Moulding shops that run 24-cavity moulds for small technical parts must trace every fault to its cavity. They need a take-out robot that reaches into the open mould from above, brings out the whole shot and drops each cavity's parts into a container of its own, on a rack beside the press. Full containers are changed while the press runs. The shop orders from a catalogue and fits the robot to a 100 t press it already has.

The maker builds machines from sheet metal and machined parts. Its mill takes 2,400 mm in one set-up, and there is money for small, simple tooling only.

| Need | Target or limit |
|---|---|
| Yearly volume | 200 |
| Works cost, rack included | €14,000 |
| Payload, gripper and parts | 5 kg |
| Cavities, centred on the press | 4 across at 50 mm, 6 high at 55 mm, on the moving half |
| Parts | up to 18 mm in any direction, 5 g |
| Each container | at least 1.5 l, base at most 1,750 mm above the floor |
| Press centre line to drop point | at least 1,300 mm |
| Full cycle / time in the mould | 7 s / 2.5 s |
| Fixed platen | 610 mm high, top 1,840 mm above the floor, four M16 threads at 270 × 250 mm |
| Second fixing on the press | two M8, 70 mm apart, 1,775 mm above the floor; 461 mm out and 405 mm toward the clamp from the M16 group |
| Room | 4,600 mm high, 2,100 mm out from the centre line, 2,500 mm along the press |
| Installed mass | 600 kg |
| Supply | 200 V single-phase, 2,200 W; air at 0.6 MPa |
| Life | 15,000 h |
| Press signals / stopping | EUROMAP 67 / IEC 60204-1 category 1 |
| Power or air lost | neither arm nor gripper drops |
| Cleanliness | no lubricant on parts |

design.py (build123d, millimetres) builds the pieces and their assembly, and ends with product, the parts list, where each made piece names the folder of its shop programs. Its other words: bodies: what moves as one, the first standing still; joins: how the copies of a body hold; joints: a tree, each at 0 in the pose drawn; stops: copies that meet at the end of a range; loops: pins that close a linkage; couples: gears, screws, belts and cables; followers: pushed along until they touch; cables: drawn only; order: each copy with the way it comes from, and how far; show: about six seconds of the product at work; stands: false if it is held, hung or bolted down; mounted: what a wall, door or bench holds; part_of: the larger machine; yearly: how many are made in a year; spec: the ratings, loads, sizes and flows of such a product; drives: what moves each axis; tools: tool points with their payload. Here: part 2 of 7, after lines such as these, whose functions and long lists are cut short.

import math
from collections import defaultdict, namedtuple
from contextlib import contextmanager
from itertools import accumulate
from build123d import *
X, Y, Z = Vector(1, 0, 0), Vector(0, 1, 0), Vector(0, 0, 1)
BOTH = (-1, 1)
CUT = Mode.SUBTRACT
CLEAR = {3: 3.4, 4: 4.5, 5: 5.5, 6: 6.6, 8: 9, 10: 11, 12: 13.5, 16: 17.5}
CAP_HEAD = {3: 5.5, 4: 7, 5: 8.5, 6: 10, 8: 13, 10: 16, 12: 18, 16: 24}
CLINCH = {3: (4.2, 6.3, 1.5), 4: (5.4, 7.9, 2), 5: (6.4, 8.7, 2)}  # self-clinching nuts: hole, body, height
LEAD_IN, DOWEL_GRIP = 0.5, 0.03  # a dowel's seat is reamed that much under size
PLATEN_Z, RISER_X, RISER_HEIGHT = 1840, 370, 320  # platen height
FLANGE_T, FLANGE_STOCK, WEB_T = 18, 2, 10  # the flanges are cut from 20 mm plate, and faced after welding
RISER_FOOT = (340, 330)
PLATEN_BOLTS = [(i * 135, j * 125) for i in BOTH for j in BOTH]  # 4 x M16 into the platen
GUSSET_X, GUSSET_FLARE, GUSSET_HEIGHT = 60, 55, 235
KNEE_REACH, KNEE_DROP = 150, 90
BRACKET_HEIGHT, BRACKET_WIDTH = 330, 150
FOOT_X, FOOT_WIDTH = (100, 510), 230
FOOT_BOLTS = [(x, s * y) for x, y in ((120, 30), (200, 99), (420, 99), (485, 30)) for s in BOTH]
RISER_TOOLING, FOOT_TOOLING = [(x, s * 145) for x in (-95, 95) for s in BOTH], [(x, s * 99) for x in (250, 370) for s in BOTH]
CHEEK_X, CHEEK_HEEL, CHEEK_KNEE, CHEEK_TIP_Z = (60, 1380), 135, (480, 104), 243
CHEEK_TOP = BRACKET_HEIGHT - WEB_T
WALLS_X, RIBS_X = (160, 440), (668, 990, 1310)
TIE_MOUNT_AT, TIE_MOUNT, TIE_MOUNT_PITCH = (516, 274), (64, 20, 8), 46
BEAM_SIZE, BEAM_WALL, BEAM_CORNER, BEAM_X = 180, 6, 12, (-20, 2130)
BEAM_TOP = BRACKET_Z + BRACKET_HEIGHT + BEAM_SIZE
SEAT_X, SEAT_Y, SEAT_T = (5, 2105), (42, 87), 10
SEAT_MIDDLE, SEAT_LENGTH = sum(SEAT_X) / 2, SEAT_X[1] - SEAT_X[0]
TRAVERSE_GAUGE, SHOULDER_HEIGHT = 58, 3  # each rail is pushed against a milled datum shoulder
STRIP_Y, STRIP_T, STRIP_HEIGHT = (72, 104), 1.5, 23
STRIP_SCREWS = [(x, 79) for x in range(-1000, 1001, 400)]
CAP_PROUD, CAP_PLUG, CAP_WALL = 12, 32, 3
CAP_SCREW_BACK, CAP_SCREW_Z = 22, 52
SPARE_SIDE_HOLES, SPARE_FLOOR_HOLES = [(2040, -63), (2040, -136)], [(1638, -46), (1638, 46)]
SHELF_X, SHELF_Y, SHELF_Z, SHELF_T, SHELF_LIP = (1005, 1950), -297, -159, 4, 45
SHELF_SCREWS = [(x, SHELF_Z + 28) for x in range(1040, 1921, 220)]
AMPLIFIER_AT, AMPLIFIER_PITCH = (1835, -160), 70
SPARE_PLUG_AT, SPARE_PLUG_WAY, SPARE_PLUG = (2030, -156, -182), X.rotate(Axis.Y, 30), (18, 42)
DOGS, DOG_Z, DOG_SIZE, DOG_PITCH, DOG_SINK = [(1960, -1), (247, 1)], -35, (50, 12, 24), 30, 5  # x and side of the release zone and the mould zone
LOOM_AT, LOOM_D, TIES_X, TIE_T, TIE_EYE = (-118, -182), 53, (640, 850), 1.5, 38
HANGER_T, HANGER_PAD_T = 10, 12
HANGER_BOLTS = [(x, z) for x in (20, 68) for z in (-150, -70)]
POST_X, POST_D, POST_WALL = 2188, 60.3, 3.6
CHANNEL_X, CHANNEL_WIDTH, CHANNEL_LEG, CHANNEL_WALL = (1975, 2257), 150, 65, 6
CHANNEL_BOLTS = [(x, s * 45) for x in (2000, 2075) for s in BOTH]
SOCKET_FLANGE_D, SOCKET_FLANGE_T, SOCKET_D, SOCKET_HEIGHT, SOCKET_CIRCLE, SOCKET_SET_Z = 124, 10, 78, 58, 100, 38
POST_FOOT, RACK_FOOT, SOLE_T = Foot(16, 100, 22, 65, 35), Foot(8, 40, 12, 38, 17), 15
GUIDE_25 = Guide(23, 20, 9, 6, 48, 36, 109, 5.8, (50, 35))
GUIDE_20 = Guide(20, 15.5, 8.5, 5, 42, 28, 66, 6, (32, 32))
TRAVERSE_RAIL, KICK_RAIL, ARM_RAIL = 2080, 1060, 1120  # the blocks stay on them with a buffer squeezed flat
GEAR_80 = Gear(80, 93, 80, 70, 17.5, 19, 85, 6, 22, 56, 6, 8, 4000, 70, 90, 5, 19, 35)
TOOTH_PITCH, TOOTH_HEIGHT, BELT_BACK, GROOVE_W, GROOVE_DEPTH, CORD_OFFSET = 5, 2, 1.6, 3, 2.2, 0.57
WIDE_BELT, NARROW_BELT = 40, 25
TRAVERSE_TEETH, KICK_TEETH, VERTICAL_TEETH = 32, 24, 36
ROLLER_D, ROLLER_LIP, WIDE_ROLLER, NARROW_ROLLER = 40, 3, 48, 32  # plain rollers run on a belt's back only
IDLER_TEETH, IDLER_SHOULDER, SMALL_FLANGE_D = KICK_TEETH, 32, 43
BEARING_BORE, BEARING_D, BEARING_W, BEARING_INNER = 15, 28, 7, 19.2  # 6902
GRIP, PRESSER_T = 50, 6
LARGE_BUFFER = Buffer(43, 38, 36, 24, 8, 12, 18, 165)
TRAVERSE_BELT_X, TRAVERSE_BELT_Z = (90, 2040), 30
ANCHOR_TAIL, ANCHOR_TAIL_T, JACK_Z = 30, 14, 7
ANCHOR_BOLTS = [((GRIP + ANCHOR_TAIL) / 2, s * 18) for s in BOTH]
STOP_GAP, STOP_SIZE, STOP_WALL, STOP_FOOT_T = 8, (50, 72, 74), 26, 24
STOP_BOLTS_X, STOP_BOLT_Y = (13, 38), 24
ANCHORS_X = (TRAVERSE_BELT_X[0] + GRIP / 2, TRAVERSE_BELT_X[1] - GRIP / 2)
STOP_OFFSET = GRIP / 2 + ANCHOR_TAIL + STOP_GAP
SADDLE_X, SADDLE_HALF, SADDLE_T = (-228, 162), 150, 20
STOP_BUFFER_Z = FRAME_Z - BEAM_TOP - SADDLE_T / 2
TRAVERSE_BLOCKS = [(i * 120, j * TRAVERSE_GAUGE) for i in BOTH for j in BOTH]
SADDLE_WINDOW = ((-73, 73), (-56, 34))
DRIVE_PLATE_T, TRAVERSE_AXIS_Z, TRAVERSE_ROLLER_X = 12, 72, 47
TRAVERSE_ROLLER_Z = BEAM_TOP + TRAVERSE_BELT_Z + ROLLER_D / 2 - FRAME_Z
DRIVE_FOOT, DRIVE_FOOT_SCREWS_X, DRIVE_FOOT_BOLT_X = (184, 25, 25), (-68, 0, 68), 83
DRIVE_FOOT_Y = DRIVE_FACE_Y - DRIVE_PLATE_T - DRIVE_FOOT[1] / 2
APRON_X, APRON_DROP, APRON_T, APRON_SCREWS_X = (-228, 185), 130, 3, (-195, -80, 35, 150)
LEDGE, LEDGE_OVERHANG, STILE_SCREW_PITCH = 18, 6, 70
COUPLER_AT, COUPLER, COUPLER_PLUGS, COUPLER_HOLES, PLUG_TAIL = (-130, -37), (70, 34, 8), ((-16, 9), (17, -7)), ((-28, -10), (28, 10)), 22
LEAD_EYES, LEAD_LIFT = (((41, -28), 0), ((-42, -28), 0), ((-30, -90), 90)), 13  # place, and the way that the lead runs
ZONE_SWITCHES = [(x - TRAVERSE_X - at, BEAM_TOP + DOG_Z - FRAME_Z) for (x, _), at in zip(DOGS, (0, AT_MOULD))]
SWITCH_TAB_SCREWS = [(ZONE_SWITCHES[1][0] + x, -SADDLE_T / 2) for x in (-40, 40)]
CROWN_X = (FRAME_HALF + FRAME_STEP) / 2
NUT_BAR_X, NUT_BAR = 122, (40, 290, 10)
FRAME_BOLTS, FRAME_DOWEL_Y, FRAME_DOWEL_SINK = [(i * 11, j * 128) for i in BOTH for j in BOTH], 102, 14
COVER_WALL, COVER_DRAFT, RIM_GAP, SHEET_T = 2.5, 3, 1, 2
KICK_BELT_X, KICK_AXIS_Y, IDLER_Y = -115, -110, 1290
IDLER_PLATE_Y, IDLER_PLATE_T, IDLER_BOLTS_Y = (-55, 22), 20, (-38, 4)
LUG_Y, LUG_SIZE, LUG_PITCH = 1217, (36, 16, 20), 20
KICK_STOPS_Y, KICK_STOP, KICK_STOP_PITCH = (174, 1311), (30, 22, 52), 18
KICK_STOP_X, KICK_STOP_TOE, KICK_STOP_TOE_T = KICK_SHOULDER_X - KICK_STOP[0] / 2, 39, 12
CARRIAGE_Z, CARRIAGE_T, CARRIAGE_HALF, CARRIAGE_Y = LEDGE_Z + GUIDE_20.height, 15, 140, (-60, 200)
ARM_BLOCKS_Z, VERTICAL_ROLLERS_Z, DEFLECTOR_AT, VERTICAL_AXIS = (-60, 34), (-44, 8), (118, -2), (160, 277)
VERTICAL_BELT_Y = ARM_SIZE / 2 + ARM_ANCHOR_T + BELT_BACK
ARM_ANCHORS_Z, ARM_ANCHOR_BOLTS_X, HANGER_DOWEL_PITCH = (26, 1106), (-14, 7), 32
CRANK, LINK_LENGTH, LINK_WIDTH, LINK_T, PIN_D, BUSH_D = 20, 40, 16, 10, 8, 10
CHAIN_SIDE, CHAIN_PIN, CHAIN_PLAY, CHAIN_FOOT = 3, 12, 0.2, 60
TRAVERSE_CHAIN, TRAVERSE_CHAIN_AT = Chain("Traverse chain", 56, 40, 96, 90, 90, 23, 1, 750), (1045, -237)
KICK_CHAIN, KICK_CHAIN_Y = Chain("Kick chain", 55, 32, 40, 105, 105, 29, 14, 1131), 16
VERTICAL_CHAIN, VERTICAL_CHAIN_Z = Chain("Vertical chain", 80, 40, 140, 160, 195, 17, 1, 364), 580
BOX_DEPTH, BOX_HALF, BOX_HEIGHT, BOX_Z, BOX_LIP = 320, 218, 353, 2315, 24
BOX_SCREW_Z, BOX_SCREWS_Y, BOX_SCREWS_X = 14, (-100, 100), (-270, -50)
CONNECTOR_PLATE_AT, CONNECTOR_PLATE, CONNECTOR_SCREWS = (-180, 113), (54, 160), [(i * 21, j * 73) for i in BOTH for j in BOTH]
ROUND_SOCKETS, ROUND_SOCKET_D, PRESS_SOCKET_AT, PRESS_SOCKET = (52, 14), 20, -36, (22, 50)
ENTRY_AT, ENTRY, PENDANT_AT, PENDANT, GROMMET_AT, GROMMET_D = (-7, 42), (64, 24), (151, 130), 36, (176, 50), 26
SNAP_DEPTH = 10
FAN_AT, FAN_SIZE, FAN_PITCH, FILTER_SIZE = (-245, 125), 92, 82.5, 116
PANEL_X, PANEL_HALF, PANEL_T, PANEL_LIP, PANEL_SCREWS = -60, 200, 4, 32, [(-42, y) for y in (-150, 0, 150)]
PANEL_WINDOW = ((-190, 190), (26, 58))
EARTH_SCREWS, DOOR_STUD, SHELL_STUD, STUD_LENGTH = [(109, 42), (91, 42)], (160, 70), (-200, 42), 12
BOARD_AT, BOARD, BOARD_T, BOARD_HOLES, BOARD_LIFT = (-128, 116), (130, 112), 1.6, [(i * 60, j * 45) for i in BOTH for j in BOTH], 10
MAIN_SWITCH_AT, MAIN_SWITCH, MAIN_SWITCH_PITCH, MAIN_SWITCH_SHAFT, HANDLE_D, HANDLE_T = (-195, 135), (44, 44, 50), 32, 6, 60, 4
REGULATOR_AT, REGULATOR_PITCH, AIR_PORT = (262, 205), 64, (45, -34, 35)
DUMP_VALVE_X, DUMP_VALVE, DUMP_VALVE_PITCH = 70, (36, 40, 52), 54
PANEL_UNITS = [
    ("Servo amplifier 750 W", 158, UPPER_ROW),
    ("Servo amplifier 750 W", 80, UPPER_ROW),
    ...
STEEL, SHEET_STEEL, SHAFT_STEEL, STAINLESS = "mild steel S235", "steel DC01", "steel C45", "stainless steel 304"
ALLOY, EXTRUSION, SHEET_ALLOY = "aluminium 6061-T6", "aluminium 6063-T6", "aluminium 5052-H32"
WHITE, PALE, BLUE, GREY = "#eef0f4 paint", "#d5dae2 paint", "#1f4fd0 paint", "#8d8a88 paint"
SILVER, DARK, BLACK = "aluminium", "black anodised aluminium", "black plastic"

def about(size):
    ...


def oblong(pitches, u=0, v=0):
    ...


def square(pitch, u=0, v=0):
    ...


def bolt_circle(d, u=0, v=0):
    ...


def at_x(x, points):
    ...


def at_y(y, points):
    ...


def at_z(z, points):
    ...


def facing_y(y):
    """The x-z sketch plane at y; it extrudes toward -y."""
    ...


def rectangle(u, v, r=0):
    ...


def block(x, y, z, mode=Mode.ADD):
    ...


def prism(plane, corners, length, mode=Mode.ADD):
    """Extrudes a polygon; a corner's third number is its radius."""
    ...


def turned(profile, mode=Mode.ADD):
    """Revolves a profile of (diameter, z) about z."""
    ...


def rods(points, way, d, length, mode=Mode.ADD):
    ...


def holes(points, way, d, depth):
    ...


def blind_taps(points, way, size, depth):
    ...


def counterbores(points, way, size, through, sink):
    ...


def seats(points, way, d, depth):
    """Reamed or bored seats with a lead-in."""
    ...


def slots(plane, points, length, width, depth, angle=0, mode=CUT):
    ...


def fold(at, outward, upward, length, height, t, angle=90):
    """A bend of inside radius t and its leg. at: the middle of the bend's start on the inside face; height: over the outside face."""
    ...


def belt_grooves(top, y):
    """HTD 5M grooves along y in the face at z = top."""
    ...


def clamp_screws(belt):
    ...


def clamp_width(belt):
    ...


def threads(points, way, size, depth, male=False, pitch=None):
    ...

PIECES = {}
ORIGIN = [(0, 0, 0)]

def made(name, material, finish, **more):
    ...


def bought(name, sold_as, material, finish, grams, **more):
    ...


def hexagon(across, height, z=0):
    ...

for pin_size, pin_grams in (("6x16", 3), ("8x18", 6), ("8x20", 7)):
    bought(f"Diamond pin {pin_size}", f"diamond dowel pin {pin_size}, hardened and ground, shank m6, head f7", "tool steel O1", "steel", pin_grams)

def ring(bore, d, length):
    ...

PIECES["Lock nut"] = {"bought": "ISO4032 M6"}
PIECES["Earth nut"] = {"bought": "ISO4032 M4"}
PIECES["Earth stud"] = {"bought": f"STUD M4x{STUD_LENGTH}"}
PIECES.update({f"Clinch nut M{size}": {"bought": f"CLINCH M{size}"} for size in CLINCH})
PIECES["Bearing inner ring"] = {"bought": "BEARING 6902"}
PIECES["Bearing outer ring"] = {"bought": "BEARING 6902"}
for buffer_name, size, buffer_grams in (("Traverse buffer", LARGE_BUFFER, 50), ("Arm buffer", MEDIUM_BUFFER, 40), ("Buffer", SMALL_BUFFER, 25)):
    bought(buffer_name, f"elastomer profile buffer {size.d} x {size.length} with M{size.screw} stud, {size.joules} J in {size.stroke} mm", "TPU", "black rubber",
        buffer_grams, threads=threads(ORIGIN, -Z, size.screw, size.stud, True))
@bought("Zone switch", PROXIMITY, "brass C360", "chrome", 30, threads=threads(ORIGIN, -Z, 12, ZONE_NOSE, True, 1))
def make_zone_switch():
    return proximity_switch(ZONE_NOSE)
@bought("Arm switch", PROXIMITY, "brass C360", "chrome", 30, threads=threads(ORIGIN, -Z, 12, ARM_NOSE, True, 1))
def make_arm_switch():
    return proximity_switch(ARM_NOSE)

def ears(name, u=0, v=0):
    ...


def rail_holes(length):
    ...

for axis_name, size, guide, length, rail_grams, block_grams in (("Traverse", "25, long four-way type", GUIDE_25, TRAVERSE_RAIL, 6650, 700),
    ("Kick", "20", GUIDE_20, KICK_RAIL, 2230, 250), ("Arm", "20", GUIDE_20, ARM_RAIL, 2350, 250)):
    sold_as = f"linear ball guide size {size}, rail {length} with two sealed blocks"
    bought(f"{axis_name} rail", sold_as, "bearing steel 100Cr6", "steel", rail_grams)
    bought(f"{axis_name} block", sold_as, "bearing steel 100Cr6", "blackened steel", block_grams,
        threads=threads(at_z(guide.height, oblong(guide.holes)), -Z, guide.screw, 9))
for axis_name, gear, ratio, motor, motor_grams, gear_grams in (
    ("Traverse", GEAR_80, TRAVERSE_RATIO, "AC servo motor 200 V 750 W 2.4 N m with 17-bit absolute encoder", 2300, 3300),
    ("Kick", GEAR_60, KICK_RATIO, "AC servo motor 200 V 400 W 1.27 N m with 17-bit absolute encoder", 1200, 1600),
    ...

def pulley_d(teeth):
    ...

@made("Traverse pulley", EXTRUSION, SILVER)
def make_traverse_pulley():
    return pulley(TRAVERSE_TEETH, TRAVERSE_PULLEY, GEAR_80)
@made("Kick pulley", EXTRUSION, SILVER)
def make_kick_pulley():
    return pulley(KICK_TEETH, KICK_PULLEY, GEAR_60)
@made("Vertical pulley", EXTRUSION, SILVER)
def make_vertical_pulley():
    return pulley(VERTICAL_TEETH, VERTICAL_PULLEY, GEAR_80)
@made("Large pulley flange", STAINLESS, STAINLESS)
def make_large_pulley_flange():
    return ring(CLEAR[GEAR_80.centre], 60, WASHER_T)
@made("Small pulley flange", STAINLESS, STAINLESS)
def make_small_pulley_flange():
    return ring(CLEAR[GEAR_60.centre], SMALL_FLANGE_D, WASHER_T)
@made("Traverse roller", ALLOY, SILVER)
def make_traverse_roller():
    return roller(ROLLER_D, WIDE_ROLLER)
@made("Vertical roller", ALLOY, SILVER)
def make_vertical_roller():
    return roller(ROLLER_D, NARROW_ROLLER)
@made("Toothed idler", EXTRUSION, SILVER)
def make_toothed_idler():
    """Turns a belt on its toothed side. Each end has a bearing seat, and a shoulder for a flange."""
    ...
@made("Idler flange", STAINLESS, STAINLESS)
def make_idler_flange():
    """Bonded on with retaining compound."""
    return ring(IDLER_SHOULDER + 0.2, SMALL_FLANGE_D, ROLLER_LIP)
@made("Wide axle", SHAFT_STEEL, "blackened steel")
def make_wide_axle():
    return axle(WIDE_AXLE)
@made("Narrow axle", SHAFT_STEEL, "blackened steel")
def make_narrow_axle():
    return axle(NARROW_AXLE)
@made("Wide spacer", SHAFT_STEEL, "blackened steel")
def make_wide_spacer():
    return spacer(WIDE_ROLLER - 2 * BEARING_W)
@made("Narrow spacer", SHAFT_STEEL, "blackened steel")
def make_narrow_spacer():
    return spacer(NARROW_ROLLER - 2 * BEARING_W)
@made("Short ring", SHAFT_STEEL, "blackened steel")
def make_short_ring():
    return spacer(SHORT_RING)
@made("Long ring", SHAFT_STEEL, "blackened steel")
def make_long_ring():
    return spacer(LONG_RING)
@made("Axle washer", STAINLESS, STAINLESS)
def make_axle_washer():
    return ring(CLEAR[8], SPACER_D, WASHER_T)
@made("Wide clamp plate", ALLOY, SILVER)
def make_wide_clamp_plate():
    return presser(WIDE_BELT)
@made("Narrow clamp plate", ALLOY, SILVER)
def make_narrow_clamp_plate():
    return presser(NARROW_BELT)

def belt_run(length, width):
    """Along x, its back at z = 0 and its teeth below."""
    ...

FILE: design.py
def belt_bight(rollers_x, inner_wheels, width):
    """The omega that rises from the run's back at z = 0, under two rollers and over the wheels inside it, which are (centre, diameter)."""
    left, right = ((Vector(x, ROLLER_D / 2), ROLLER_D / 2) for x in rollers_x)
    wheels = [left, *[(Vector(centre), -d / 2 - BELT_BACK) for centre, d in inner_wheels], right]  # a negative radius turns clockwise
    strands = [math.atan2((b - a).Y, (b - a).X) - math.asin((rb - ra) / (b - a).length) for (a, ra), (b, rb) in zip(wheels, wheels[1:])]
    headings = [math.radians(12), *strands, math.radians(-12)]

    def arc(centre, radius, start, end):
        sweep = (end - start) % math.copysign(math.tau, radius)
        return [centre + Vector(math.sin(a), -math.cos(a)) * radius for a in (start, start + sweep / 2, end)]

    back, front = ([arc(centre, r + t, start, end) for (centre, r), start, end in zip(wheels, headings, headings[1:])] for t in (0, BELT_BACK))
    with BuildPart() as p:
        with BuildSketch(Plane.XZ):
            with BuildLine():
                for arcs in (back, front):
                    for points in arcs:
                        ThreePointArc(*points)
                    for before, after in zip(arcs, arcs[1:]):
                        Line(before[2], after[0])
                Line(back[0][0], front[0][0])
                Line(back[-1][2], front[-1][2])
            make_face()
        extrude(amount=width / 2, both=True)
        split(bisect_by=Plane.XY)
    return p.part


for axis_name, width, run_grams, bight_grams in (("Traverse", WIDE_BELT, 350, 50), ("Vertical", NARROW_BELT, 125, 90)):
    bought(f"{axis_name} belt", f"open toothed belt HTD 5M-{width}, high-flex steel cord", "TPU", "black rubber", run_grams)
    bought(f"{axis_name} belt bight", f"open toothed belt HTD 5M-{width}, high-flex steel cord", "TPU", "black rubber", bight_grams)


def make_traverse_belt():
    return belt_run(TRAVERSE_BELT_X[1] - TRAVERSE_BELT_X[0], WIDE_BELT)


def make_traverse_belt_bight():
    wheel = (0, TRAVERSE_AXIS_Z - TRAVERSE_ROLLER_Z + ROLLER_D / 2)
    return belt_bight(about(2 * TRAVERSE_ROLLER_X), [(wheel, pulley_d(TRAVERSE_TEETH))], WIDE_BELT)


def make_vertical_belt():
    return belt_run(ARM_ANCHORS_Z[1] - ARM_ANCHORS_Z[0] + GRIP, NARROW_BELT)


def make_vertical_belt_bight():
    wheels = [((z, y - VERTICAL_BELT_Y), d) for (y, z), d in ((DEFLECTOR_AT, pulley_d(IDLER_TEETH)), (VERTICAL_AXIS, pulley_d(VERTICAL_TEETH)))]
    return belt_bight(VERTICAL_ROLLERS_Z, wheels, NARROW_BELT)


@bought("Kick belt", "toothed belt HTD 2920-5M-25, high-flex steel cord", "TPU", "black rubber", 340)
def make_kick_belt():
    # It runs with the carriage; it is drawn at rest on the frame, without its teeth
    with BuildPart() as p:
        with BuildSketch():
            SlotCenterToCenter(IDLER_Y - KICK_AXIS_Y, pulley_d(KICK_TEETH) + 2 * BELT_BACK, rotation=90)
            SlotCenterToCenter(IDLER_Y - KICK_AXIS_Y, pulley_d(KICK_TEETH), rotation=90, mode=CUT)
        extrude(amount=NARROW_BELT / 2, both=True)
    return p.part


# ---------------------------------------------------------------- energy chains


def chain_bend(chain):
    """The most that one link turns against the next."""
    return math.degrees(2 * math.asin(chain.pitch / 2 / chain.least)) + 1


def chain_screws(chain):
    """An end bracket's four screws, from the chain's tip."""
    return [(min(chain.pitch, CHAIN_FOOT) / 2 + i * 16, j * (chain.width / 2 - 12)) for i in BOTH for j in BOTH]


def chain_inserts(chain, end):
    return at_z(-chain.height / 2, [(u if end == "fixed" else chain.pitch - u, v) for u, v in chain_screws(chain)])


def chain_link(chain, end=None):
    """A closed link along x: eyes at 0, pins at one pitch; it bends toward +z. An end bracket has a thick floor with four inserts."""
    pitch, r, outside = chain.pitch, chain.height / 2, chain.width / 2
    between = outside - CHAIN_SIDE - CHAIN_PLAY
    inside = between - CHAIN_SIDE
    gap = r * math.tan(math.radians(chain_bend(chain) / 2)) + 0.5
    with BuildPart() as p:
        for s in BOTH:
            rods([(0, s * outside, 0)], -s * Y, chain.height - 1, CHAIN_SIDE)
            block((0, pitch / 2), (s * outside, s * (outside - CHAIN_SIDE)), (-r, r))
            rods([(pitch, s * inside, 0)], s * Y, chain.height - 1, CHAIN_SIDE)
            block((pitch / 2, pitch), (s * inside, s * between), (-r, r))
            block((r + 1, pitch - r - 1), (s * (inside - CHAIN_PLAY), s * outside), (-r, r))
            rods([(pitch, s * inside, 0)], s * Y, CHAIN_PIN, outside - inside)
            holes([(0, s * outside, 0)], -s * Y, CHAIN_PIN + CHAIN_PLAY, CHAIN_SIDE)
        block((1, pitch - 1), about(2 * (inside - CHAIN_PLAY)), (-r, (6 if end else 2.5) - r))
        if end:
            block((-pitch, 0) if end == "fixed" else (pitch, 2 * pitch), about(chain.width), (-r, r), CUT)
            holes(chain_inserts(chain, end), Z, 5, 6)
        else:
            block((gap, pitch - gap), about(2 * (inside - CHAIN_PLAY)), (r - 2.5, r))
        if pitch > CHAIN_FOOT and not end:  # a long link has two lids a side, and a hood that slides under the last link's lid
            with BuildSketch(Plane.XZ) as hood:
                Circle(r - 2.8)
                Circle(r - 4.3, mode=CUT)
                Polygon((0, 0), (0.7 * r, r), (-0.45 * r, r), align=None, mode=Mode.INTERSECT)
            extrude(hood.sketch, inside - CHAIN_PLAY, both=True)
            block((gap, gap + 3), about(2 * (inside - CHAIN_PLAY)), (r - 5.4, r))
            for s in BOTH:
                block((pitch / 2 - 1, pitch / 2 + 1), about(2 * inside), (s * (r - 1), s * r), CUT)
    return p.part


for chain, link_grams in ((TRAVERSE_CHAIN, 70), (KICK_CHAIN, 45), (VERTICAL_CHAIN, 120)):
    sold_as = f"closed energy chain {chain.height} x {chain.width}, radius {chain.least}"
    bought(f"{chain.name} link", sold_as, "PA6", BLACK, link_grams)
    for end in ("fixed", "moving"):
        bought(f"{chain.name} {end} end", sold_as, "PA6", BLACK, link_grams, threads=threads(chain_inserts(chain, end), Z, 5, 6))
del PIECES["Kick chain fixed end"]["threads"]  # screwed down through plain holes


# ---------------------------------------------------------------- riser, bracket, beam and post


def flat_piece(corners, t, *patterns):
    """A plate on z = 0 with patterns of (points, diameter) through it."""
    with BuildPart() as p:
        prism(Plane.XY, corners, t)
        for points, d in patterns:
            holes(at_z(0, points), Z, d, t)
    return p.part


def square_tube(plane, length):
    prism(plane, rectangle(about(BEAM_SIZE), about(BEAM_SIZE), BEAM_CORNER), length)
    inside = about(BEAM_SIZE - 2 * BEAM_WALL)
    prism(plane, rectangle(inside, inside, BEAM_CORNER - BEAM_WALL), length, CUT)


@made("Riser foot", STEEL, WHITE)
def make_riser_foot():
    return flat_piece(rectangle(about(RISER_FOOT[0]), about(RISER_FOOT[1]), 15), FLANGE_T, (PLATEN_BOLTS, CLEAR[16]), (RISER_TOOLING, CLEAR[6]), ([(0, 0)], 120))


@made("Riser column", STEEL, WHITE)
def make_riser_column():
    with BuildPart() as p:
        square_tube(Plane.XY, RISER_HEIGHT - 2 * FLANGE_T)
    return p.part


@made("Riser gusset", STEEL, WHITE)
def make_riser_gusset():
    return flat_piece([(10, 0), (GUSSET_FLARE, 0), (GUSSET_FLARE, 15), (12, GUSSET_HEIGHT), (0, GUSSET_HEIGHT), (0, 10)], WEB_T)


@made("Riser knee", STEEL, WHITE)
def make_riser_knee():
    return flat_piece([(10, 0), (KNEE_REACH, 0), (KNEE_REACH, 12), (12, KNEE_DROP), (0, KNEE_DROP), (0, 10)], WEB_T)


@made("Riser head", STEEL, WHITE)
def make_riser_head():
    return flat_piece(rectangle(FOOT_X, about(FOOT_WIDTH), 10), FLANGE_T, (FOOT_BOLTS, 12), (FOOT_TOOLING, CLEAR[6]))


@made("Bracket foot", STEEL, WHITE)
def make_bracket_foot():
    return flat_piece(rectangle(FOOT_X, about(FOOT_WIDTH), 10), FLANGE_T, (FOOT_BOLTS, CLEAR[12]), (FOOT_TOOLING, CLEAR[6]))


CHEEK_OUTLINE = [(CHEEK_HEEL, FLANGE_T), (CHEEK_KNEE[0], FLANGE_T), (*CHEEK_KNEE, 50), (CHEEK_X[1], CHEEK_TIP_Z, 50), (CHEEK_X[1], CHEEK_TOP),
    (CHEEK_X[0], CHEEK_TOP), (CHEEK_HEEL, CHEEK_TIP_Z, 50)]
REGULATOR_SCREWS = [(REGULATOR_AT[0] + x, REGULATOR_AT[1]) for x in about(REGULATOR_PITCH)]
DUMP_VALVE_SCREWS = [(REGULATOR_AT[0] + DUMP_VALVE_X, REGULATOR_AT[1] + AIR_PORT[1] + z) for z in about(DUMP_VALVE_PITCH)]
TIE_MOUNT_SCREWS = [(TIE_MOUNT_AT[0] + x, TIE_MOUNT_AT[1]) for x in about(TIE_MOUNT_PITCH)]


@made("Bracket cheek", STEEL, WHITE)
def make_bracket_cheek():
    return flat_piece(CHEEK_OUTLINE, WEB_T, (REGULATOR_SCREWS + DUMP_VALVE_SCREWS + TIE_MOUNT_SCREWS, 5))


def bracket_rib(height):
    """Hangs from y = 0, between the cheeks."""
    return flat_piece(rectangle(about(BRACKET_WIDTH - 2 * WEB_T), (-height, 0)), WEB_T)


def rib_height(x):
    slope = (CHEEK_TIP_Z - CHEEK_KNEE[1]) / (CHEEK_X[1] - CHEEK_KNEE[0])
    return round(CHEEK_TOP - CHEEK_KNEE[1] - slope * (x - CHEEK_KNEE[0])) - 4


@made("Bracket wall", STEEL, WHITE)
def make_bracket_wall():
    return flat_piece(rectangle(about(BRACKET_WIDTH - 2 * WEB_T), (FLANGE_T - CHEEK_TOP, 0)), WEB_T, ([(0, -40)], 14))  # vent hole


@made("Inner rib", STEEL, WHITE)
def make_inner_rib():
    return bracket_rib(rib_height(RIBS_X[0]))


@made("Middle rib", STEEL, WHITE)
def make_middle_rib():
    return bracket_rib(rib_height(RIBS_X[1]))


@made("Outer rib", STEEL, WHITE)
def make_outer_rib():
    return bracket_rib(rib_height(RIBS_X[2]))


@made("Bracket top", STEEL, WHITE)
def make_bracket_top():
    return flat_piece(rectangle((CHEEK_X[0] - 8, CHEEK_X[1] + 8), about(BRACKET_WIDTH + 16), 5), WEB_T)


BEAM_ENDS = [Pos(ANCHORS_X[0], 0, 0) * Rot(0, 0, 180), Pos(ANCHORS_X[1], 0, 0)]
STOP_BOLTS = [(x, s * STOP_BOLT_Y) for x in STOP_BOLTS_X for s in BOTH]
SEAT_SHOULDER_Y = TRAVERSE_GAUGE - GUIDE_25.rail_w / 2
DOG_SCREWS = [(x, 0) for x in about(DOG_PITCH)]
TIE_SCREWS = [(x, LOOM_AT[1] + TIE_EYE) for x in TIES_X]
CAP_SCREWS = [(BEAM_X[1] - CAP_SCREW_BACK, s * CAP_SCREW_Z - BEAM_SIZE / 2) for s in BOTH]


def moved(place, points):
    return [(place * Pos(*p)).position for p in points]


@made("Traverse beam", STEEL, WHITE)
def make_traverse_beam():
    side = BEAM_SIZE / 2
    with BuildPart() as p:
        square_tube(Plane((BEAM_X[0], 0, -side), Y, X), BEAM_X[1] - BEAM_X[0])
        for end in BEAM_ENDS:
            holes(moved(end, ANCHOR_BOLTS), -Z, 6, BEAM_WALL)
            holes(moved(end * Pos(STOP_OFFSET, 0), STOP_BOLTS), -Z, 10, BEAM_WALL)
        holes(at_y(-side, HANGER_BOLTS), Y, CLEAR[10], BEAM_WALL)
        holes(at_y(-side, TIE_SCREWS), Y, 4, BEAM_WALL)
        holes(at_y(-side, SHELF_SCREWS + SPARE_SIDE_HOLES), Y, 6, BEAM_WALL)
        for x, s in DOGS:
            holes([(x + u, s * side, DOG_Z) for u, _ in DOG_SCREWS], -s * Y, 4, BEAM_WALL)
        holes(at_z(-BEAM_SIZE, CHANNEL_BOLTS + SPARE_FLOOR_HOLES), Z, 6, BEAM_WALL)
        holes(at_y(-side, CAP_SCREWS), Y, CLEAR[4], BEAM_SIZE)
    return p.part


@made("Beam end plate", STEEL, WHITE)
def make_beam_end_plate():
    size = about(BEAM_SIZE - BEAM_WALL)
    return flat_piece(rectangle(size, size, BEAM_CORNER - BEAM_WALL / 2), BEAM_WALL)


@made("Hanger pad", STEEL, WHITE)
def make_hanger_pad():
    """Welded inside the beam, for the threads of the control box's hanger."""
    (left, low), (right, high) = min(HANGER_BOLTS), max(HANGER_BOLTS)
    return flat_piece(rectangle((left - 15, right + 15), (low - 15, high + 15), 6), HANGER_PAD_T, (HANGER_BOLTS, 10))


@made("Rail seat", STEEL, WHITE)
def make_rail_seat():
    """Face and shoulder of both seats are milled in one set-up of the finished weldment."""
    with BuildPart() as p:
        block(about(SEAT_LENGTH), SEAT_Y, (0, SEAT_T))
        block(about(SEAT_LENGTH), (SEAT_Y[0], SEAT_SHOULDER_Y), (SEAT_T, SEAT_T + SHOULDER_HEIGHT))
        holes([(x, TRAVERSE_GAUGE, 0) for x in rail_holes(TRAVERSE_RAIL)], Z, GUIDE_25.screw, SEAT_T)
        holes(at_z(0, STRIP_SCREWS), Z, 4, SEAT_T)
    return p.part


@made("Grease strip", SHEET_STEEL, PALE)
def make_grease_strip():
    edge = STRIP_Y[1] - 2 * STRIP_T
    with BuildPart() as p:
        block(about(SEAT_LENGTH), (STRIP_Y[0], edge), (0, STRIP_T))
        fold((0, edge, STRIP_T), Y, Z, SEAT_LENGTH, STRIP_HEIGHT, STRIP_T)
        holes(at_z(0, STRIP_SCREWS), Z, CLEAR[4], STRIP_T)
    return p.part


PLUG_HALF = BEAM_SIZE / 2 - BEAM_WALL - 0.3
PIECES["Insert"] = {"bought": "INSERT M4x6"}


def make_insert():
    with BuildPart() as p:
        rods(ORIGIN, -Z, 5, 6)
        holes(ORIGIN, -Z, 4, 6)
    return p.part


def drafted(size, corner, z, length, draft, mode=Mode.ADD):
    """A rounded square that narrows as it runs from z."""
    with BuildSketch(Plane.XY.offset(z)) as start:
        RectangleRounded(size, size, corner)
    with BuildSketch(Plane.XY.offset(z + length)) as end:
        loss = abs(length) * math.tan(math.radians(draft))
        RectangleRounded(size - 2 * loss, size - 2 * loss, corner - loss)
    loft([start.sketch, end.sketch], ruled=True, mode=mode)


def cap_head(inset=0):
    with BuildPart() as p:
        drafted(BEAM_SIZE - 1 - 2 * inset, BEAM_CORNER - inset, 0, CAP_PROUD - inset, 2)
        fillet(p.edges().group_by(Axis.Z)[-1], 6 - inset)
    return p.part


CAP_INSERTS = [(s, Vector(s * PLUG_HALF, j * CAP_SCREW_Z, -CAP_SCREW_BACK)) for s in BOTH for j in BOTH]


def cap_moulding():
    """Its face is toward +z; the skirt goes into the beam."""
    outside, inside, ceiling = cap_head(), cap_head(CAP_WALL), CAP_PROUD - CAP_WALL
    with BuildPart() as skirt:
        drafted(2 * PLUG_HALF, BEAM_CORNER - 4, ceiling + 1, -ceiling - 1 - CAP_PLUG, 0.6)
        drafted(2 * (PLUG_HALF - CAP_WALL), BEAM_CORNER - 4 - CAP_WALL, ceiling + 1, -ceiling - 1 - CAP_PLUG, -0.6, CUT)
        with BuildSketch(Plane.XY.offset(ceiling)):
            with Locations(*[(at.X - s * 4, at.Y) for s, at in CAP_INSERTS]):
                Rectangle(5, 11)
        extrude(amount=3 - ceiling - CAP_PLUG, taper=0.6)
    with BuildPart() as p:
        add(outside)
        add(inside, mode=CUT)
        add(skirt.part)
        fillet(p.faces().sort_by_distance((0, 0, ceiling))[0].edges(), CAP_WALL / 2)
    return p.part


@made("Beam cap", "ABS", "#1f4fd0 plastic")
def make_beam_cap():
    moulding = cap_moulding()
    with BuildPart() as p:
        add(moulding)
        for s, at in CAP_INSERTS:
            holes([at], -s * X, 5, 9)
    return p.part


TRAVERSE_CHAIN_SCREWS = [(TRAVERSE_CHAIN_AT[0] + u, TRAVERSE_CHAIN_AT[1] + v) for u, v in chain_screws(TRAVERSE_CHAIN)]


@made("Chain shelf", STEEL, WHITE)
def make_chain_shelf():
    root = -BEAM_SIZE / 2 - 2 * SHELF_T
    with BuildPart() as p:
        prism(Plane.XY.offset(SHELF_Z - SHELF_T), [(SHELF_X[0], SHELF_Y, 8), (SHELF_X[1], SHELF_Y, 8), (SHELF_X[1], root), (SHELF_X[0], root)], SHELF_T)
        fold((sum(SHELF_X) / 2, root, SHELF_Z), Y, Z, SHELF_X[1] - SHELF_X[0], SHELF_LIP, SHELF_T)
        holes(at_y(-BEAM_SIZE / 2, SHELF_SCREWS), -Y, CLEAR[6], SHELF_T)
        holes(at_z(SHELF_Z, TRAVERSE_CHAIN_SCREWS), -Z, CLEAR[5], SHELF_T)
        holes([(AMPLIFIER_AT[0] + x, AMPLIFIER_AT[1], SHELF_Z) for x in about(AMPLIFIER_PITCH)], -Z, 4, SHELF_T)
    return p.part


@made("Zone dog", STEEL, "blackened steel")
def make_zone_dog():
    with BuildPart() as p:
        block(about(DOG_SIZE[0]), about(DOG_SIZE[1]), (0, DOG_SIZE[2]))
        counterbores(at_z(DOG_SIZE[2], DOG_SCREWS), -Z, 4, DOG_SIZE[2], DOG_SINK)
    return p.part


@bought("Loom tie", "cable tie with screw eye, 8 x 220", "PA6", BLACK, 3)
def make_loom_tie():
    """Round the x axis; the eye's back is toward +y."""
    back = LOOM_D / 2 + TIE_T
    with BuildPart() as p:
        rods([(-4, 0, 0)], X, 2 * back - 0.4, 8)
        block((-5, 5), (back - TIE_T, back), (0, TIE_EYE + 6))
        holes([(-5, 0, 0)], X, LOOM_D + 0.2, 10)
        holes([(0, back, TIE_EYE)], -Y, CLEAR[4], TIE_T)
    return p.part


@made("Post channel", STEEL, WHITE)
def make_post_channel():
    with BuildPart() as p:
        block(CHANNEL_X, about(CHANNEL_WIDTH), (0, CHANNEL_LEG))
        block(CHANNEL_X, about(CHANNEL_WIDTH - 2 * CHANNEL_WALL), (CHANNEL_WALL, CHANNEL_LEG), CUT)
        holes(at_z(0, CHANNEL_BOLTS), Z, CLEAR[6], CHANNEL_WALL)
        holes(at_z(0, bolt_circle(SOCKET_CIRCLE, POST_X)), Z, 6, CHANNEL_WALL)
    return p.part


@made("Post socket", STEEL, "zinc steel")
def make_post_socket():
    bore, floor = POST_D + 0.5, POST_D - 10
    with BuildPart() as p:
        turned([(floor, 0), (SOCKET_FLANGE_D, 0), (SOCKET_FLANGE_D, SOCKET_FLANGE_T), (SOCKET_D + 6, SOCKET_FLANGE_T), (SOCKET_D, SOCKET_FLANGE_T + 3),
            (SOCKET_D, SOCKET_HEIGHT - 1),
                (SOCKET_D - 2, SOCKET_HEIGHT), (bore + 2, SOCKET_HEIGHT), (bore, SOCKET_HEIGHT - 1), (bore, SOCKET_FLANGE_T), (floor, SOCKET_FLANGE_T)])
        holes(at_z(0, bolt_circle(SOCKET_CIRCLE)), Z, CLEAR[6], SOCKET_FLANGE_T)
        holes([(0, 0, SOCKET_SET_Z)], Y, 8, SOCKET_D)
    return p.part


@made("Post sole", STEEL, "zinc steel")
def make_post_sole():
    """Closes the lower socket, and takes the levelling foot's stud."""
    with BuildPart() as p:
        rods(ORIGIN, Z, SOCKET_FLANGE_D, SOLE_T)
        holes(ORIGIN, Z, POST_FOOT.screw, SOLE_T)
        holes(at_z(0, bolt_circle(SOCKET_CIRCLE)), Z, 6, SOLE_T)
    return p.part


def levelling_foot(foot):
    """Pad, stud with its spanner flats, and lock nut."""
    across, nut = CAP_HEAD[foot.screw], 0.8 * foot.screw
    with BuildPart() as p:
        turned([(0, 0), (foot.d, 0), (foot.d, foot.height / 3), (2 * foot.screw, foot.height), (0, foot.height)])
        rods(ORIGIN, Z, foot.screw, foot.lift + foot.reach)
        hexagon(across, nut, foot.height)
        hexagon(across, nut, foot.lift - nut)
    return p.part


for foot_name, size, foot_grams in (("Post foot", POST_FOOT, 750), ("Rack foot", RACK_FOOT, 75)):
    bought(foot_name, f"swivel levelling foot {size.d} with M{size.screw} stud and lock nut", STEEL, "zinc steel", foot_grams,
        threads=threads([(0, 0, size.lift)], Z, size.screw, size.reach, True))
POST_LENGTH = BEAM_TOP - BEAM_SIZE - CHANNEL_WALL - 2 * SOCKET_FLANGE_T - SOLE_T - POST_FOOT.lift


@made("Post", STEEL, WHITE)
def make_post():
    return ring(POST_D - 2 * POST_WALL, POST_D, POST_LENGTH)


@made("Traverse belt anchor", ALLOY, SILVER)
def make_traverse_belt_anchor():
    land, width, tail = TRAVERSE_BELT_Z - BELT_BACK, about(clamp_width(WIDE_BELT)), GRIP / 2 + ANCHOR_TAIL
    with BuildPart() as p:
        block(about(GRIP), width, (0, land))
        block((GRIP / 2, tail), width, (0, ANCHOR_TAIL_T))
        belt_grooves(land, width)
        blind_taps(at_z(land, clamp_screws(WIDE_BELT)), -Z, 5, 15)
        slots(Plane.XY, ANCHOR_BOLTS, 17, CLEAR[6], ANCHOR_TAIL_T)
        blind_taps([(tail, 0, JACK_Z)], -X, 6, 18)
    return p.part


@made("Traverse stop", ALLOY, SILVER)
def make_traverse_stop():
    """x = 0 is the buffer's face; the long foot behind it keeps the pull on its screws low."""
    length, wide, high = STOP_SIZE
    with BuildPart() as p:
        block((0, STOP_WALL), about(wide), (0, high))
        block((0, length), about(wide), (0, STOP_FOOT_T))
        holes(at_z(0, STOP_BOLTS), Z, CLEAR[10], high)
        holes([(0, 0, JACK_Z)], X, CLEAR[6], length)
        holes([(0, 0, STOP_BUFFER_Z)], X, LARGE_BUFFER.screw, STOP_WALL)
    return p.part


@bought("Filter regulator", "filter-regulator G1/4 with gauge and bracket, set to 0.49 MPa", "aluminium A380", "#b9bcc0 paint", 450)
def make_filter_regulator():
    """Its bracket lies on z = 0; the knob is toward +y, the bowl toward -y."""
    with BuildPart() as p:
        block(about(REGULATOR_PITCH + 16), (-40, 10), (0, 3))
        prism(Plane.XY, rectangle((-27, 27), (-56, -12), 5), 62)
        rods([(0, -12, 35)], Y, 40, 52)
        rods([(0, -56, 35)], -Y, 44, 92)
        rods([(0, -148, 35)], -Y, 24, 22)
        rods([(0, -34, 62)], Z, 40, 16)
        rods([AIR_PORT], -X, 18, 2 * AIR_PORT[0])
        holes([AIR_PORT], -X, 10, 2 * AIR_PORT[0])
        holes([(x, 0, 0) for x in about(REGULATOR_PITCH)], Z, CLEAR[5], 3)
    return p.part


DUMP_PORT = (DUMP_VALVE_X - AIR_PORT[0], 0, AIR_PORT[2])


@bought("Dump valve", "3/2 soft-start and dump valve G1/4, 24 V, with lock-out knob and module coupling", "aluminium A380", "#b9bcc0 paint", 260)
def make_dump_valve():
    """Coupled to the regulator's outlet; without current it shuts off the supply and vents the robot."""
    width, height, depth = DUMP_VALVE
    with BuildPart() as p:
        block(about(width / 2), about(DUMP_VALVE_PITCH + 14), (0, 3))
        prism(Plane.XY, rectangle(about(width), about(height), 4), depth)
        rods([(0, 0, depth)], Z, 18, 10)
        rods([DUMP_PORT], -X, 18, 2 * DUMP_PORT[0])
        holes([DUMP_PORT], -X, 10, 2 * DUMP_PORT[0])
        holes([(0, y, 0) for y in about(DUMP_VALVE_PITCH)], Z, CLEAR[5], 3)
    return p.part


@bought("Tie mount", "screw-on mount for a cable tie, 64 x 20", "PA6", BLACK, 8)
def make_tie_mount():
    with BuildPart() as p:
        prism(Plane.XY, window((0, 0), TIE_MOUNT, 3), TIE_MOUNT[2])
        slots(Plane.XY, [(x, 0) for x in about(TIE_MOUNT_PITCH / 2)], 12, 4, TIE_MOUNT[2], 90)
        block(about(TIE_MOUNT_PITCH / 2), about(8), (0, 2), CUT)
        holes([(x, 0, 0) for x in about(TIE_MOUNT_PITCH)], Z, CLEAR[5], TIE_MOUNT[2])
    return p.part


@bought("Spare plug", "round 4-pole cable socket for a second drop sensor", "brass C360", "brass", 25)
def make_spare_plug():
    d, length = SPARE_PLUG
    with BuildPart() as p:
        turned([(0, 0), (d - 8, 0), (d - 2, 6), (d - 2, length - 14), (d, length - 14), (d, length), (d - 4, length), (d - 4, length - 8), (0, length - 8)])
    return p.part


# ---------------------------------------------------------------- control box

BOX_DROP = BOX_Z - BEAM_TOP
BOX_ROWS = (BOX_SCREW_Z, BOX_HEIGHT - BOX_SCREW_Z)
BOX_FACE_SCREWS = [(y, z) for y in BOX_SCREWS_Y for z in BOX_ROWS]
BOX_SIDE_SCREWS = [(x, z) for x in BOX_SCREWS_X for z in BOX_ROWS]


@made("Box hanger", STEEL, WHITE)
def make_box_hanger():
    """The box hangs by its floor and roof, which are screwed to this plate through the shell."""
    top = BOX_DROP + BOX_HEIGHT
    outline = [(-300, BOX_DROP, 10), (-5, BOX_DROP, 10), (90, -175, 10), (90, -45, 10), (-30, top, 10), (-300, top, 10)]
    return flat_piece(outline, HANGER_T, (HANGER_BOLTS, CLEAR[10]), ([(x, z + BOX_DROP) for x, z in BOX_SIDE_SCREWS], CLEAR[5]), ([(-170, -180)], 170))


def window(at, size, r=1):
    return rectangle((at[0] - size[0] / 2, at[0] + size[0] / 2), (at[1] - size[1] / 2, at[1] + size[1] / 2), r)

@made("Box shell", SHEET_STEEL, WHITE)
def make_box_shell():
    t, face = SHEET_T, Plane.YZ.offset(-SHEET_T)
    with BuildPart() as p:
        block((-t, 0), about(2 * BOX_HALF - 4 * t), (0, BOX_HEIGHT))
        for s in BOTH:
            fold((-t, s * (BOX_HALF - 2 * t), BOX_HEIGHT / 2), s * Y, -X, BOX_HEIGHT, BOX_DEPTH, t)
        prism(face, window(CONNECTOR_PLATE_AT, (32, 136), 3), t, CUT)
        prism(face, window(ENTRY_AT, ENTRY), t, CUT)
        prism(face, window(PENDANT_AT, (PENDANT, PENDANT)), t, CUT)
        holes(at_x(0, [GROMMET_AT]), -X, GROMMET_D, t)
        holes(at_x(0, [(CONNECTOR_PLATE_AT[0] + u, CONNECTOR_PLATE_AT[1] + v) for u, v in CONNECTOR_SCREWS]), -X, CLINCH[3][0], t)
        holes(at_x(0, BOX_FACE_SCREWS), -X, CLEAR[4], t)
        holes(at_y(-BOX_HALF, square(FAN_PITCH, *FAN_AT)), Y, CLEAR[4], t)
        holes(at_y(-BOX_HALF, [FAN_AT]), Y, FAN_SIZE - 4, t)
        holes(at_y(BOX_HALF, BOX_SIDE_SCREWS), -Y, CLEAR[5], 2 * BOX_HALF)
        holes(at_y(BOX_HALF, [SHELL_STUD]), -Y, 4, t)
        holes(at_y(BOX_HALF, [MAIN_SWITCH_AT]), -Y, MAIN_SWITCH_SHAFT + 3, t)
        holes(at_y(BOX_HALF, square(MAIN_SWITCH_PITCH, *MAIN_SWITCH_AT)), -Y, CLEAR[4], t)
    return p.part


@made("Box tray", SHEET_STEEL, WHITE)
def make_box_tray():
    """Floor and, turned over, roof."""
    t = SHEET_T
    x, half = (2 * t - BOX_DEPTH, -3 * t), BOX_HALF - 3 * t
    with BuildPart() as p:
        block(x, about(2 * half - 2 * t), (0, t))
        block((x[0] + t, x[1] - t), about(2 * half), (0, t))
        for s, edge in zip(BOTH, x):
            fold((edge, 0, t), s * X, Z, 2 * half - 2 * t, BOX_LIP, t)
            fold((sum(x) / 2, s * half, t), s * Y, Z, x[1] - x[0] - 2 * t, BOX_LIP, t)
        holes([(0, y, BOX_SCREW_Z) for y in BOX_SCREWS_Y], -X, CLINCH[4][0], BOX_DEPTH)
        holes([(u, -BOX_HALF, BOX_SCREW_Z) for u in BOX_SCREWS_X], Y, CLINCH[5][0], 2 * BOX_HALF)
        holes(at_z(0, PANEL_SCREWS), Z, CLEAR[4], t)
    return p.part


@made("Box door", SHEET_STEEL, WHITE)
def make_box_door():
    with BuildPart() as p:
        prism(Plane.XY, rectangle(about(2 * BOX_HALF), (0, BOX_HEIGHT), 2), SHEET_T)
        holes(at_z(0, BOX_FACE_SCREWS), Z, CLEAR[4], SHEET_T)
        holes(at_z(0, [DOOR_STUD]), Z, 4, SHEET_T)
        slots(Plane.XY, [(y, z) for y in (70, 150) for z in range(220, 305, 12)], 64, 5, SHEET_T)  # air outlet
    return p.part


@made("Box panel", STEEL, "zinc steel")
def make_box_panel():
    t, z = PANEL_T, (SHEET_T + 2 * PANEL_T, BOX_HEIGHT - SHEET_T - 2 * PANEL_T)
    with BuildPart() as p:
        block((PANEL_X - t, PANEL_X), about(2 * PANEL_HALF), z)
        for s, edge in zip(BOTH, z):
            fold((PANEL_X, 0, edge), s * Z, X, 2 * PANEL_HALF, PANEL_LIP, t)
        prism(Plane.YZ.offset(PANEL_X - t), rectangle(*PANEL_WINDOW, 10), t, CUT)
        for y in BOX_SCREWS_Y:
            block((PANEL_X - t, PANEL_X), (y - 20, y + 20), PANEL_WINDOW[1])
        holes(at_z(0, PANEL_SCREWS), Z, 4, BOX_HEIGHT)
        holes(at_x(PANEL_X, [hole for unit in PANEL_UNITS for hole in ears(*unit)]), -X, 4, t)
        holes(at_x(PANEL_X, EARTH_SCREWS), -X, 4, t)
        holes(at_x(PANEL_X, [(BOARD_AT[0] + u, BOARD_AT[1] + v) for u, v in BOARD_HOLES]), -X, 3, t)
    return p.part


@made("Connector plate", STAINLESS, STAINLESS)
def make_connector_plate():
    with BuildPart() as p:
        prism(Plane.XY, window((0, 0), CONNECTOR_PLATE, 2), SHEET_T)
        prism(Plane.XY, window((0, PRESS_SOCKET_AT), PRESS_SOCKET), SHEET_T, CUT)
        holes([(0, v, 0) for v in ROUND_SOCKETS], Z, ROUND_SOCKET_D, SHEET_T)
        holes(at_z(0, CONNECTOR_SCREWS), Z, CLEAR[3], SHEET_T)
    return p.part


@made("Interlock board", "FR4", "green plastic")
def make_interlock_board():
    return flat_piece(window((0, 0), BOARD, 0), BOARD_T, (BOARD_HOLES, 3.2))


@bought("Board pillar", "hexagon spacer M3 x 10, male and female", "brass C360", "brass", 2,
    threads=threads(ORIGIN, -Z, 3, 5, True) + threads([(0, 0, BOARD_LIFT)], -Z, 3, 7))
def make_board_pillar():
    with BuildPart() as p:
        with BuildSketch():
            RegularPolygon(2.75, 6, major_radius=False)
        extrude(amount=BOARD_LIFT)
        rods(ORIGIN, -Z, 3, 5)
        holes([(0, 0, BOARD_LIFT)], -Z, 3, 7)
    return p.part


def snap_in_frame(size, proud, mouth, depth=8):
    """A rectangular panel part: its bezel lies on z = 0, and two barbs catch behind the sheet."""
    width, height = size[0] - 0.2, size[1] - 0.2
    with BuildPart() as p:
        prism(Plane.XY, window((0, 0), (width + 10, height + 10), 4), proud)
        prism(Plane.XY.offset(-SNAP_DEPTH), window((0, 0), (width, height), 1.5), SNAP_DEPTH)
        for s in BOTH:
            prism(facing_y(5), [(s * width / 2, -SHEET_T), (s * (width / 2 + 0.6), -SHEET_T), (s * width / 2, -8)], 10)
        prism(Plane.XY.offset(proud - depth), window((0, 0), mouth, 3), depth, CUT)
    return p.part


def snap_in_ring(d, proud, bore, depth=8):
    with BuildPart() as p:
        turned([(0, -SNAP_DEPTH), (d - 1, -SNAP_DEPTH), (d + 1, -SHEET_T), (d - 0.2, -SHEET_T), (d - 0.2, 0), (d + 8, 0), (d + 8, 3), (d, 4), (d, proud),
            (0, proud)])
        holes([(0, 0, proud)], -Z, bore, depth)
    return p.part


@bought("Cable entry", "snap-in cable entry frame 64 x 24 with strain relief", "PA6", BLACK, 25)
def make_cable_entry():
    return snap_in_frame(ENTRY, 12, (58, 18), 12 + SNAP_DEPTH)


@bought("Pendant socket", "snap-in socket for the teach pendant", "PA6", "#9aa3a8 plastic", 40)
def make_pendant_socket():
    return snap_in_frame((PENDANT, PENDANT), 14, (22, 22))


@bought("Press socket", "snap-in 50-pole socket for the EUROMAP 67 lead", "PA6", "#b5b5ad plastic", 40)
def make_press_socket():
    return snap_in_frame(PRESS_SOCKET, 22, (14, 40))


@bought("Round socket", "snap-in 12-pole round socket", "PA6", "#45484c plastic", 15)
def make_round_socket():
    return snap_in_ring(ROUND_SOCKET_D, 14, 13)


@bought("Grommet", "cable grommet 26 with cord grip", "rubber EPDM", "black rubber", 6)
def make_grommet():
    return snap_in_ring(GROMMET_D, 8, 10, 8 + SNAP_DEPTH)


@bought("Fan", "fan 92 x 25, 24 V 3 W", "PBT-GF30", BLACK, 100, threads=threads(at_z(0, square(FAN_PITCH)), Z, 4, 25))
def make_fan():
    with BuildPart() as p:
        prism(Plane.XY, window((0, 0), (FAN_SIZE, FAN_SIZE), 4), 25)
        holes(ORIGIN, Z, FAN_SIZE - 4, 25)
        rods([(0, 0, 2)], Z, 36, 23)
        with Locations((0, 0, 23.5)):
            with PolarLocations(30, 4, 45):
                Box(32, 5, 3)
        holes(at_z(0, square(FAN_PITCH)), Z, 4, 25)
    return p.part


@bought("Fan filter", "louvred fan filter for a 92 mm fan", "ABS", BLACK, 50)
def make_fan_filter():
    with BuildPart() as p:
        prism(Plane.XY, window((0, 0), (FILTER_SIZE, FILTER_SIZE), 8), 10)
        chamfer(p.edges().group_by(Axis.Z)[-1], 2)
        slots(Plane.XY, [(0, v) for v in range(-32, 33, 8)], 90, 5, 10)
        counterbores(at_z(10, square(FAN_PITCH)), -Z, 4, 10, 5)
    return p.part


@bought("Main switch", "two-pole main switch 250 V 20 A for panel mounting", "PA6 V0", "grey plastic", 110,
    threads=threads(at_z(0, square(MAIN_SWITCH_PITCH)), Z, 4, 12))
def make_main_switch():
    with BuildPart() as p:
        prism(Plane.XY, window((0, 0), MAIN_SWITCH, 3), MAIN_SWITCH[2])
        holes(at_z(0, square(MAIN_SWITCH_PITCH)), Z, 4, 12)
        holes(ORIGIN, Z, MAIN_SWITCH_SHAFT + 0.2, 15)
    return p.part


@bought("Main switch handle", "padlockable red and yellow handle with its front plate", "PA6 V0", "#c0281e plastic", 30)
def make_main_switch_handle():
    with BuildPart() as p:
        turned([(0, -14), (MAIN_SWITCH_SHAFT, -14), (MAIN_SWITCH_SHAFT, 0), (HANDLE_D, 0), (HANDLE_D, HANDLE_T), (34, HANDLE_T), (32, 14), (0, 14)])
        slots(Plane.XY.offset(HANDLE_T), [(0, 0)], 48, 10, 24, mode=Mode.ADD)
        holes([(16, -5, 21)], Y, 7, 10)
        holes(at_z(0, square(MAIN_SWITCH_PITCH)), Z, CLEAR[4], HANDLE_T)
    return p.part


bought("Servo amplifier 750 W", "servo amplifier 200 V 750 W with safe torque off and DC-link terminals", "PC-ABS V0", "dark grey plastic", 1500)
bought("Servo amplifier 400 W", "servo amplifier 200 V 400 W with safe torque off and DC-link terminals", "PC-ABS V0", "dark grey plastic", 1000)
bought("Power supply", "power supply 200 V to 24 V 5 A", SHEET_ALLOY, SILVER, 600)
bought("Motion controller", "three-axis motion controller 24 V 12 W", "PC-ABS V0", "#3c4654 plastic", 450)
bought("Braking resistor", "braking resistor 50 ohm 100 W with thermostat", EXTRUSION, SILVER, 250)
bought("Circuit breaker", "two-pole circuit breaker 250 V 16 A", "PA6 V0", "white plastic", 220)
bought("Mains filter", "mains filter 250 V 16 A", SHEET_STEEL, "zinc steel", 300)
bought("Contactor", "contactor 18 A, coil 24 V, with mirror contact", "PA6 V0", "grey plastic", 350)
bought("Safety relay", "configurable safety relay 24 V: six two-channel inputs, instant and delayed outputs", "PA6 V0", "yellow plastic", 350)
bought("Valve manifold", "valve manifold 24 V: 5/2 wrist valve with flow controls and pilot check valves, vacuum and blow-off valves", ALLOY, SILVER, 480)
bought("Remote terminal", "remote I/O terminal 24 V, 8 inputs and 8 outputs", "PA6", "green plastic", 110)
bought("Vacuum ejector", "four-station vacuum ejector, 4 x 24 l/min, -85 kPa, with filters and blow-off port", ALLOY, SILVER, 520)
bought("Sensor amplifier", "photoelectric part-drop sensor 24 V", "ABS", BLACK, 50)
bought("Button box", "button box 24 V with two-channel emergency stop and jug-change buttons", "ABS", "#d9dadc plastic", 420)


# ---------------------------------------------------------------- traverse carriage and kick frame

TRAVERSE_BLOCK_SCREWS = [hole for centre in TRAVERSE_BLOCKS for hole in oblong(GUIDE_25.holes, *centre)]
DRIVE_FOOT_BOLTS = [(s * DRIVE_FOOT_BOLT_X, DRIVE_FOOT_Y) for s in BOTH]
DRIVE_FOOT_SCREWS = [(x, DRIVE_FOOT[2] / 2) for x in DRIVE_FOOT_SCREWS_X]
APRON_SCREWS = [(x, -SADDLE_T / 2) for x in APRON_SCREWS_X]
CHAIN_PLATE_BOLTS = [(u - NUT_BAR_X, TRAVERSE_CHAIN_AT[1] + v) for u in (-13, 13) for v in (-42, 42)]
KICK_FOOT_SCREWS = [(CROWN_X + v, KICK_CHAIN_Y + u) for u, v in chain_screws(KICK_CHAIN)]
IDLER_BOLTS = [(-CROWN_X, IDLER_Y + y) for y in IDLER_BOLTS_Y]
LUG_SCREWS = [(x, 0) for x in about(LUG_PITCH)]
KICK_STOP_SCREWS = [(x, y) for y in (0, -KICK_STOP_TOE) for x in about(KICK_STOP_PITCH)]
KICK_BUFFER_Z = GUIDE_20.height + CARRIAGE_T / 2


def frame_bolts(side):
    return [(side * NUT_BAR_X + u, v) for u, v in FRAME_BOLTS]


def frame_dowels(side):
    return [(side * NUT_BAR_X, s * FRAME_DOWEL_Y) for s in BOTH]


@made("Traverse carriage", ALLOY, SILVER)
def make_traverse_carriage():
    under = Plane.XY.offset(-SADDLE_T)
    with BuildPart() as p:
        prism(under, rectangle(SADDLE_X, about(2 * SADDLE_HALF), 5), SADDLE_T)
        prism(under, rectangle(*SADDLE_WINDOW, 9), SADDLE_T, CUT)
        counterbores(at_z(0, TRAVERSE_BLOCK_SCREWS), -Z, 6, SADDLE_T, 7)
        holes(at_z(0, frame_bolts(-1) + frame_bolts(1)), -Z, CLEAR[8], SADDLE_T)
        seats(at_z(0, frame_dowels(-1) + frame_dowels(1)), -Z, PIN_D - DOWEL_GRIP, SADDLE_T)
        holes(at_z(0, DRIVE_FOOT_BOLTS), -Z, 8, SADDLE_T)
        blind_taps(at_y(-SADDLE_HALF, APRON_SCREWS), Y, 5, 11)
        blind_taps(at_y(SADDLE_HALF, SWITCH_TAB_SCREWS), -Y, 5, 11)
    return p.part


@made("Traverse drive plate", ALLOY, SILVER)
def make_traverse_drive_plate():
    """The reducer's side is up; the tongue with the rollers hangs through the carriage."""
    tongue, top = TRAVERSE_ROLLER_X + 15, TRAVERSE_AXIS_Z + 42
    side = [(tongue, TRAVERSE_ROLLER_Z - 15, 8), (tongue, 1, 7), (80, 1), (80, 26, 5), (42, top, 12)]
    with BuildPart() as p:
        prism(Plane.XY, side + [(-c[0], *c[1:]) for c in reversed(side)], DRIVE_PLATE_T)
        seats([(0, TRAVERSE_AXIS_Z, DRIVE_PLATE_T)], -Z, GEAR_80.pilot, DRIVE_PLATE_T)
        seats([(s * TRAVERSE_ROLLER_X, TRAVERSE_ROLLER_Z, DRIVE_PLATE_T) for s in BOTH], -Z, BEARING_BORE, DRIVE_PLATE_T)
        holes(at_z(0, bolt_circle(GEAR_80.circle, 0, TRAVERSE_AXIS_Z) + DRIVE_FOOT_SCREWS), Z, CLEAR[6], DRIVE_PLATE_T)
    return p.part


@made("Traverse drive foot", ALLOY, SILVER)
def make_traverse_drive_foot():
    length, width, height = DRIVE_FOOT
    with BuildPart() as p:
        block(about(length), about(width), (0, height))
        holes([(x, 0, 0) for x, _ in DRIVE_FOOT_BOLTS], Z, CLEAR[8], height)
        blind_taps(at_y(width / 2, DRIVE_FOOT_SCREWS), -Y, 6, 16)
    return p.part


STILE_LENGTH = APRON_DROP - (SADDLE_T + LEDGE) / 2
STILE_AT = (APRON_X[1] - LEDGE / 2, STILE_LENGTH / 2 - APRON_DROP)
STILE_SCREWS = [(STILE_AT[0], STILE_AT[1] + z) for z in about(STILE_SCREW_PITCH)]
COUPLER_SCREWS = [(COUPLER_AT[0] + u, COUPLER_AT[1] + v) for u, v in COUPLER_HOLES]


@made("Apron", SHEET_STEEL, GREY)
def make_apron():
    return flat_piece(rectangle(APRON_X, (-APRON_DROP, 0), 3), APRON_T, (APRON_SCREWS + STILE_SCREWS, CLEAR[5]), (ZONE_SWITCHES[:1], 12),
        (COUPLER_SCREWS + [at for at, _ in LEAD_EYES], 4))


@made("Apron ledge", ALLOY, WHITE)
def make_apron_ledge():
    """Clamps the apron's top edge to the carriage, and roofs the switch's lead."""
    with BuildPart() as p:
        block((APRON_X[0] - LEDGE_OVERHANG, APRON_X[1]), about(LEDGE), (0, LEDGE))
        holes([(x, 0, 0) for x in APRON_SCREWS_X], Z, CLEAR[5], LEDGE)
    return p.part


@made("Apron stile", ALLOY, WHITE)
def make_apron_stile():
    """Stiffens the apron's edge beside the switch."""
    with BuildPart() as p:
        block(about(STILE_LENGTH - 1), about(LEDGE), (0, LEDGE))
        blind_taps([(x, 0, 0) for x in about(STILE_SCREW_PITCH)], Z, 5, 11)
    return p.part


@bought("Sensor coupler", "M12 coupler for a sensor lead, with screw flange and two angled plugs", "PA6", BLACK, 45)
def make_sensor_coupler():
    with BuildPart() as p:
        prism(Plane.XY, window((0, 0), COUPLER, 6), COUPLER[2])
        rods(at_z(0, COUPLER_PLUGS), Z, 15, LEAD_LIFT + 8)
        fillet(p.edges().group_by(Axis.Z)[-1], 3)
        rods(at_z(LEAD_LIFT, COUPLER_PLUGS), X, 9, PLUG_TAIL)
        holes(at_z(0, COUPLER_HOLES), Z, CLEAR[4], COUPLER[2])
    return p.part


@bought("Lead eye", "screw-in eye M4 for a 4 mm lead, nickel-plated", "brass C360", "chrome", 12, threads=threads(ORIGIN, -Z, 4, APRON_T + 1, True))
def make_lead_eye():
    with BuildPart() as p:
        rods(ORIGIN, Z, 11, LEAD_LIFT + 7)
        fillet(p.edges().sort_by(Axis.Z)[-1], 4)
        hexagon(13, 4)
        rods(ORIGIN, -Z, 4, APRON_T + 1)
        holes([(-6, 0, LEAD_LIFT)], X, 4.5, 12)
    return p.part
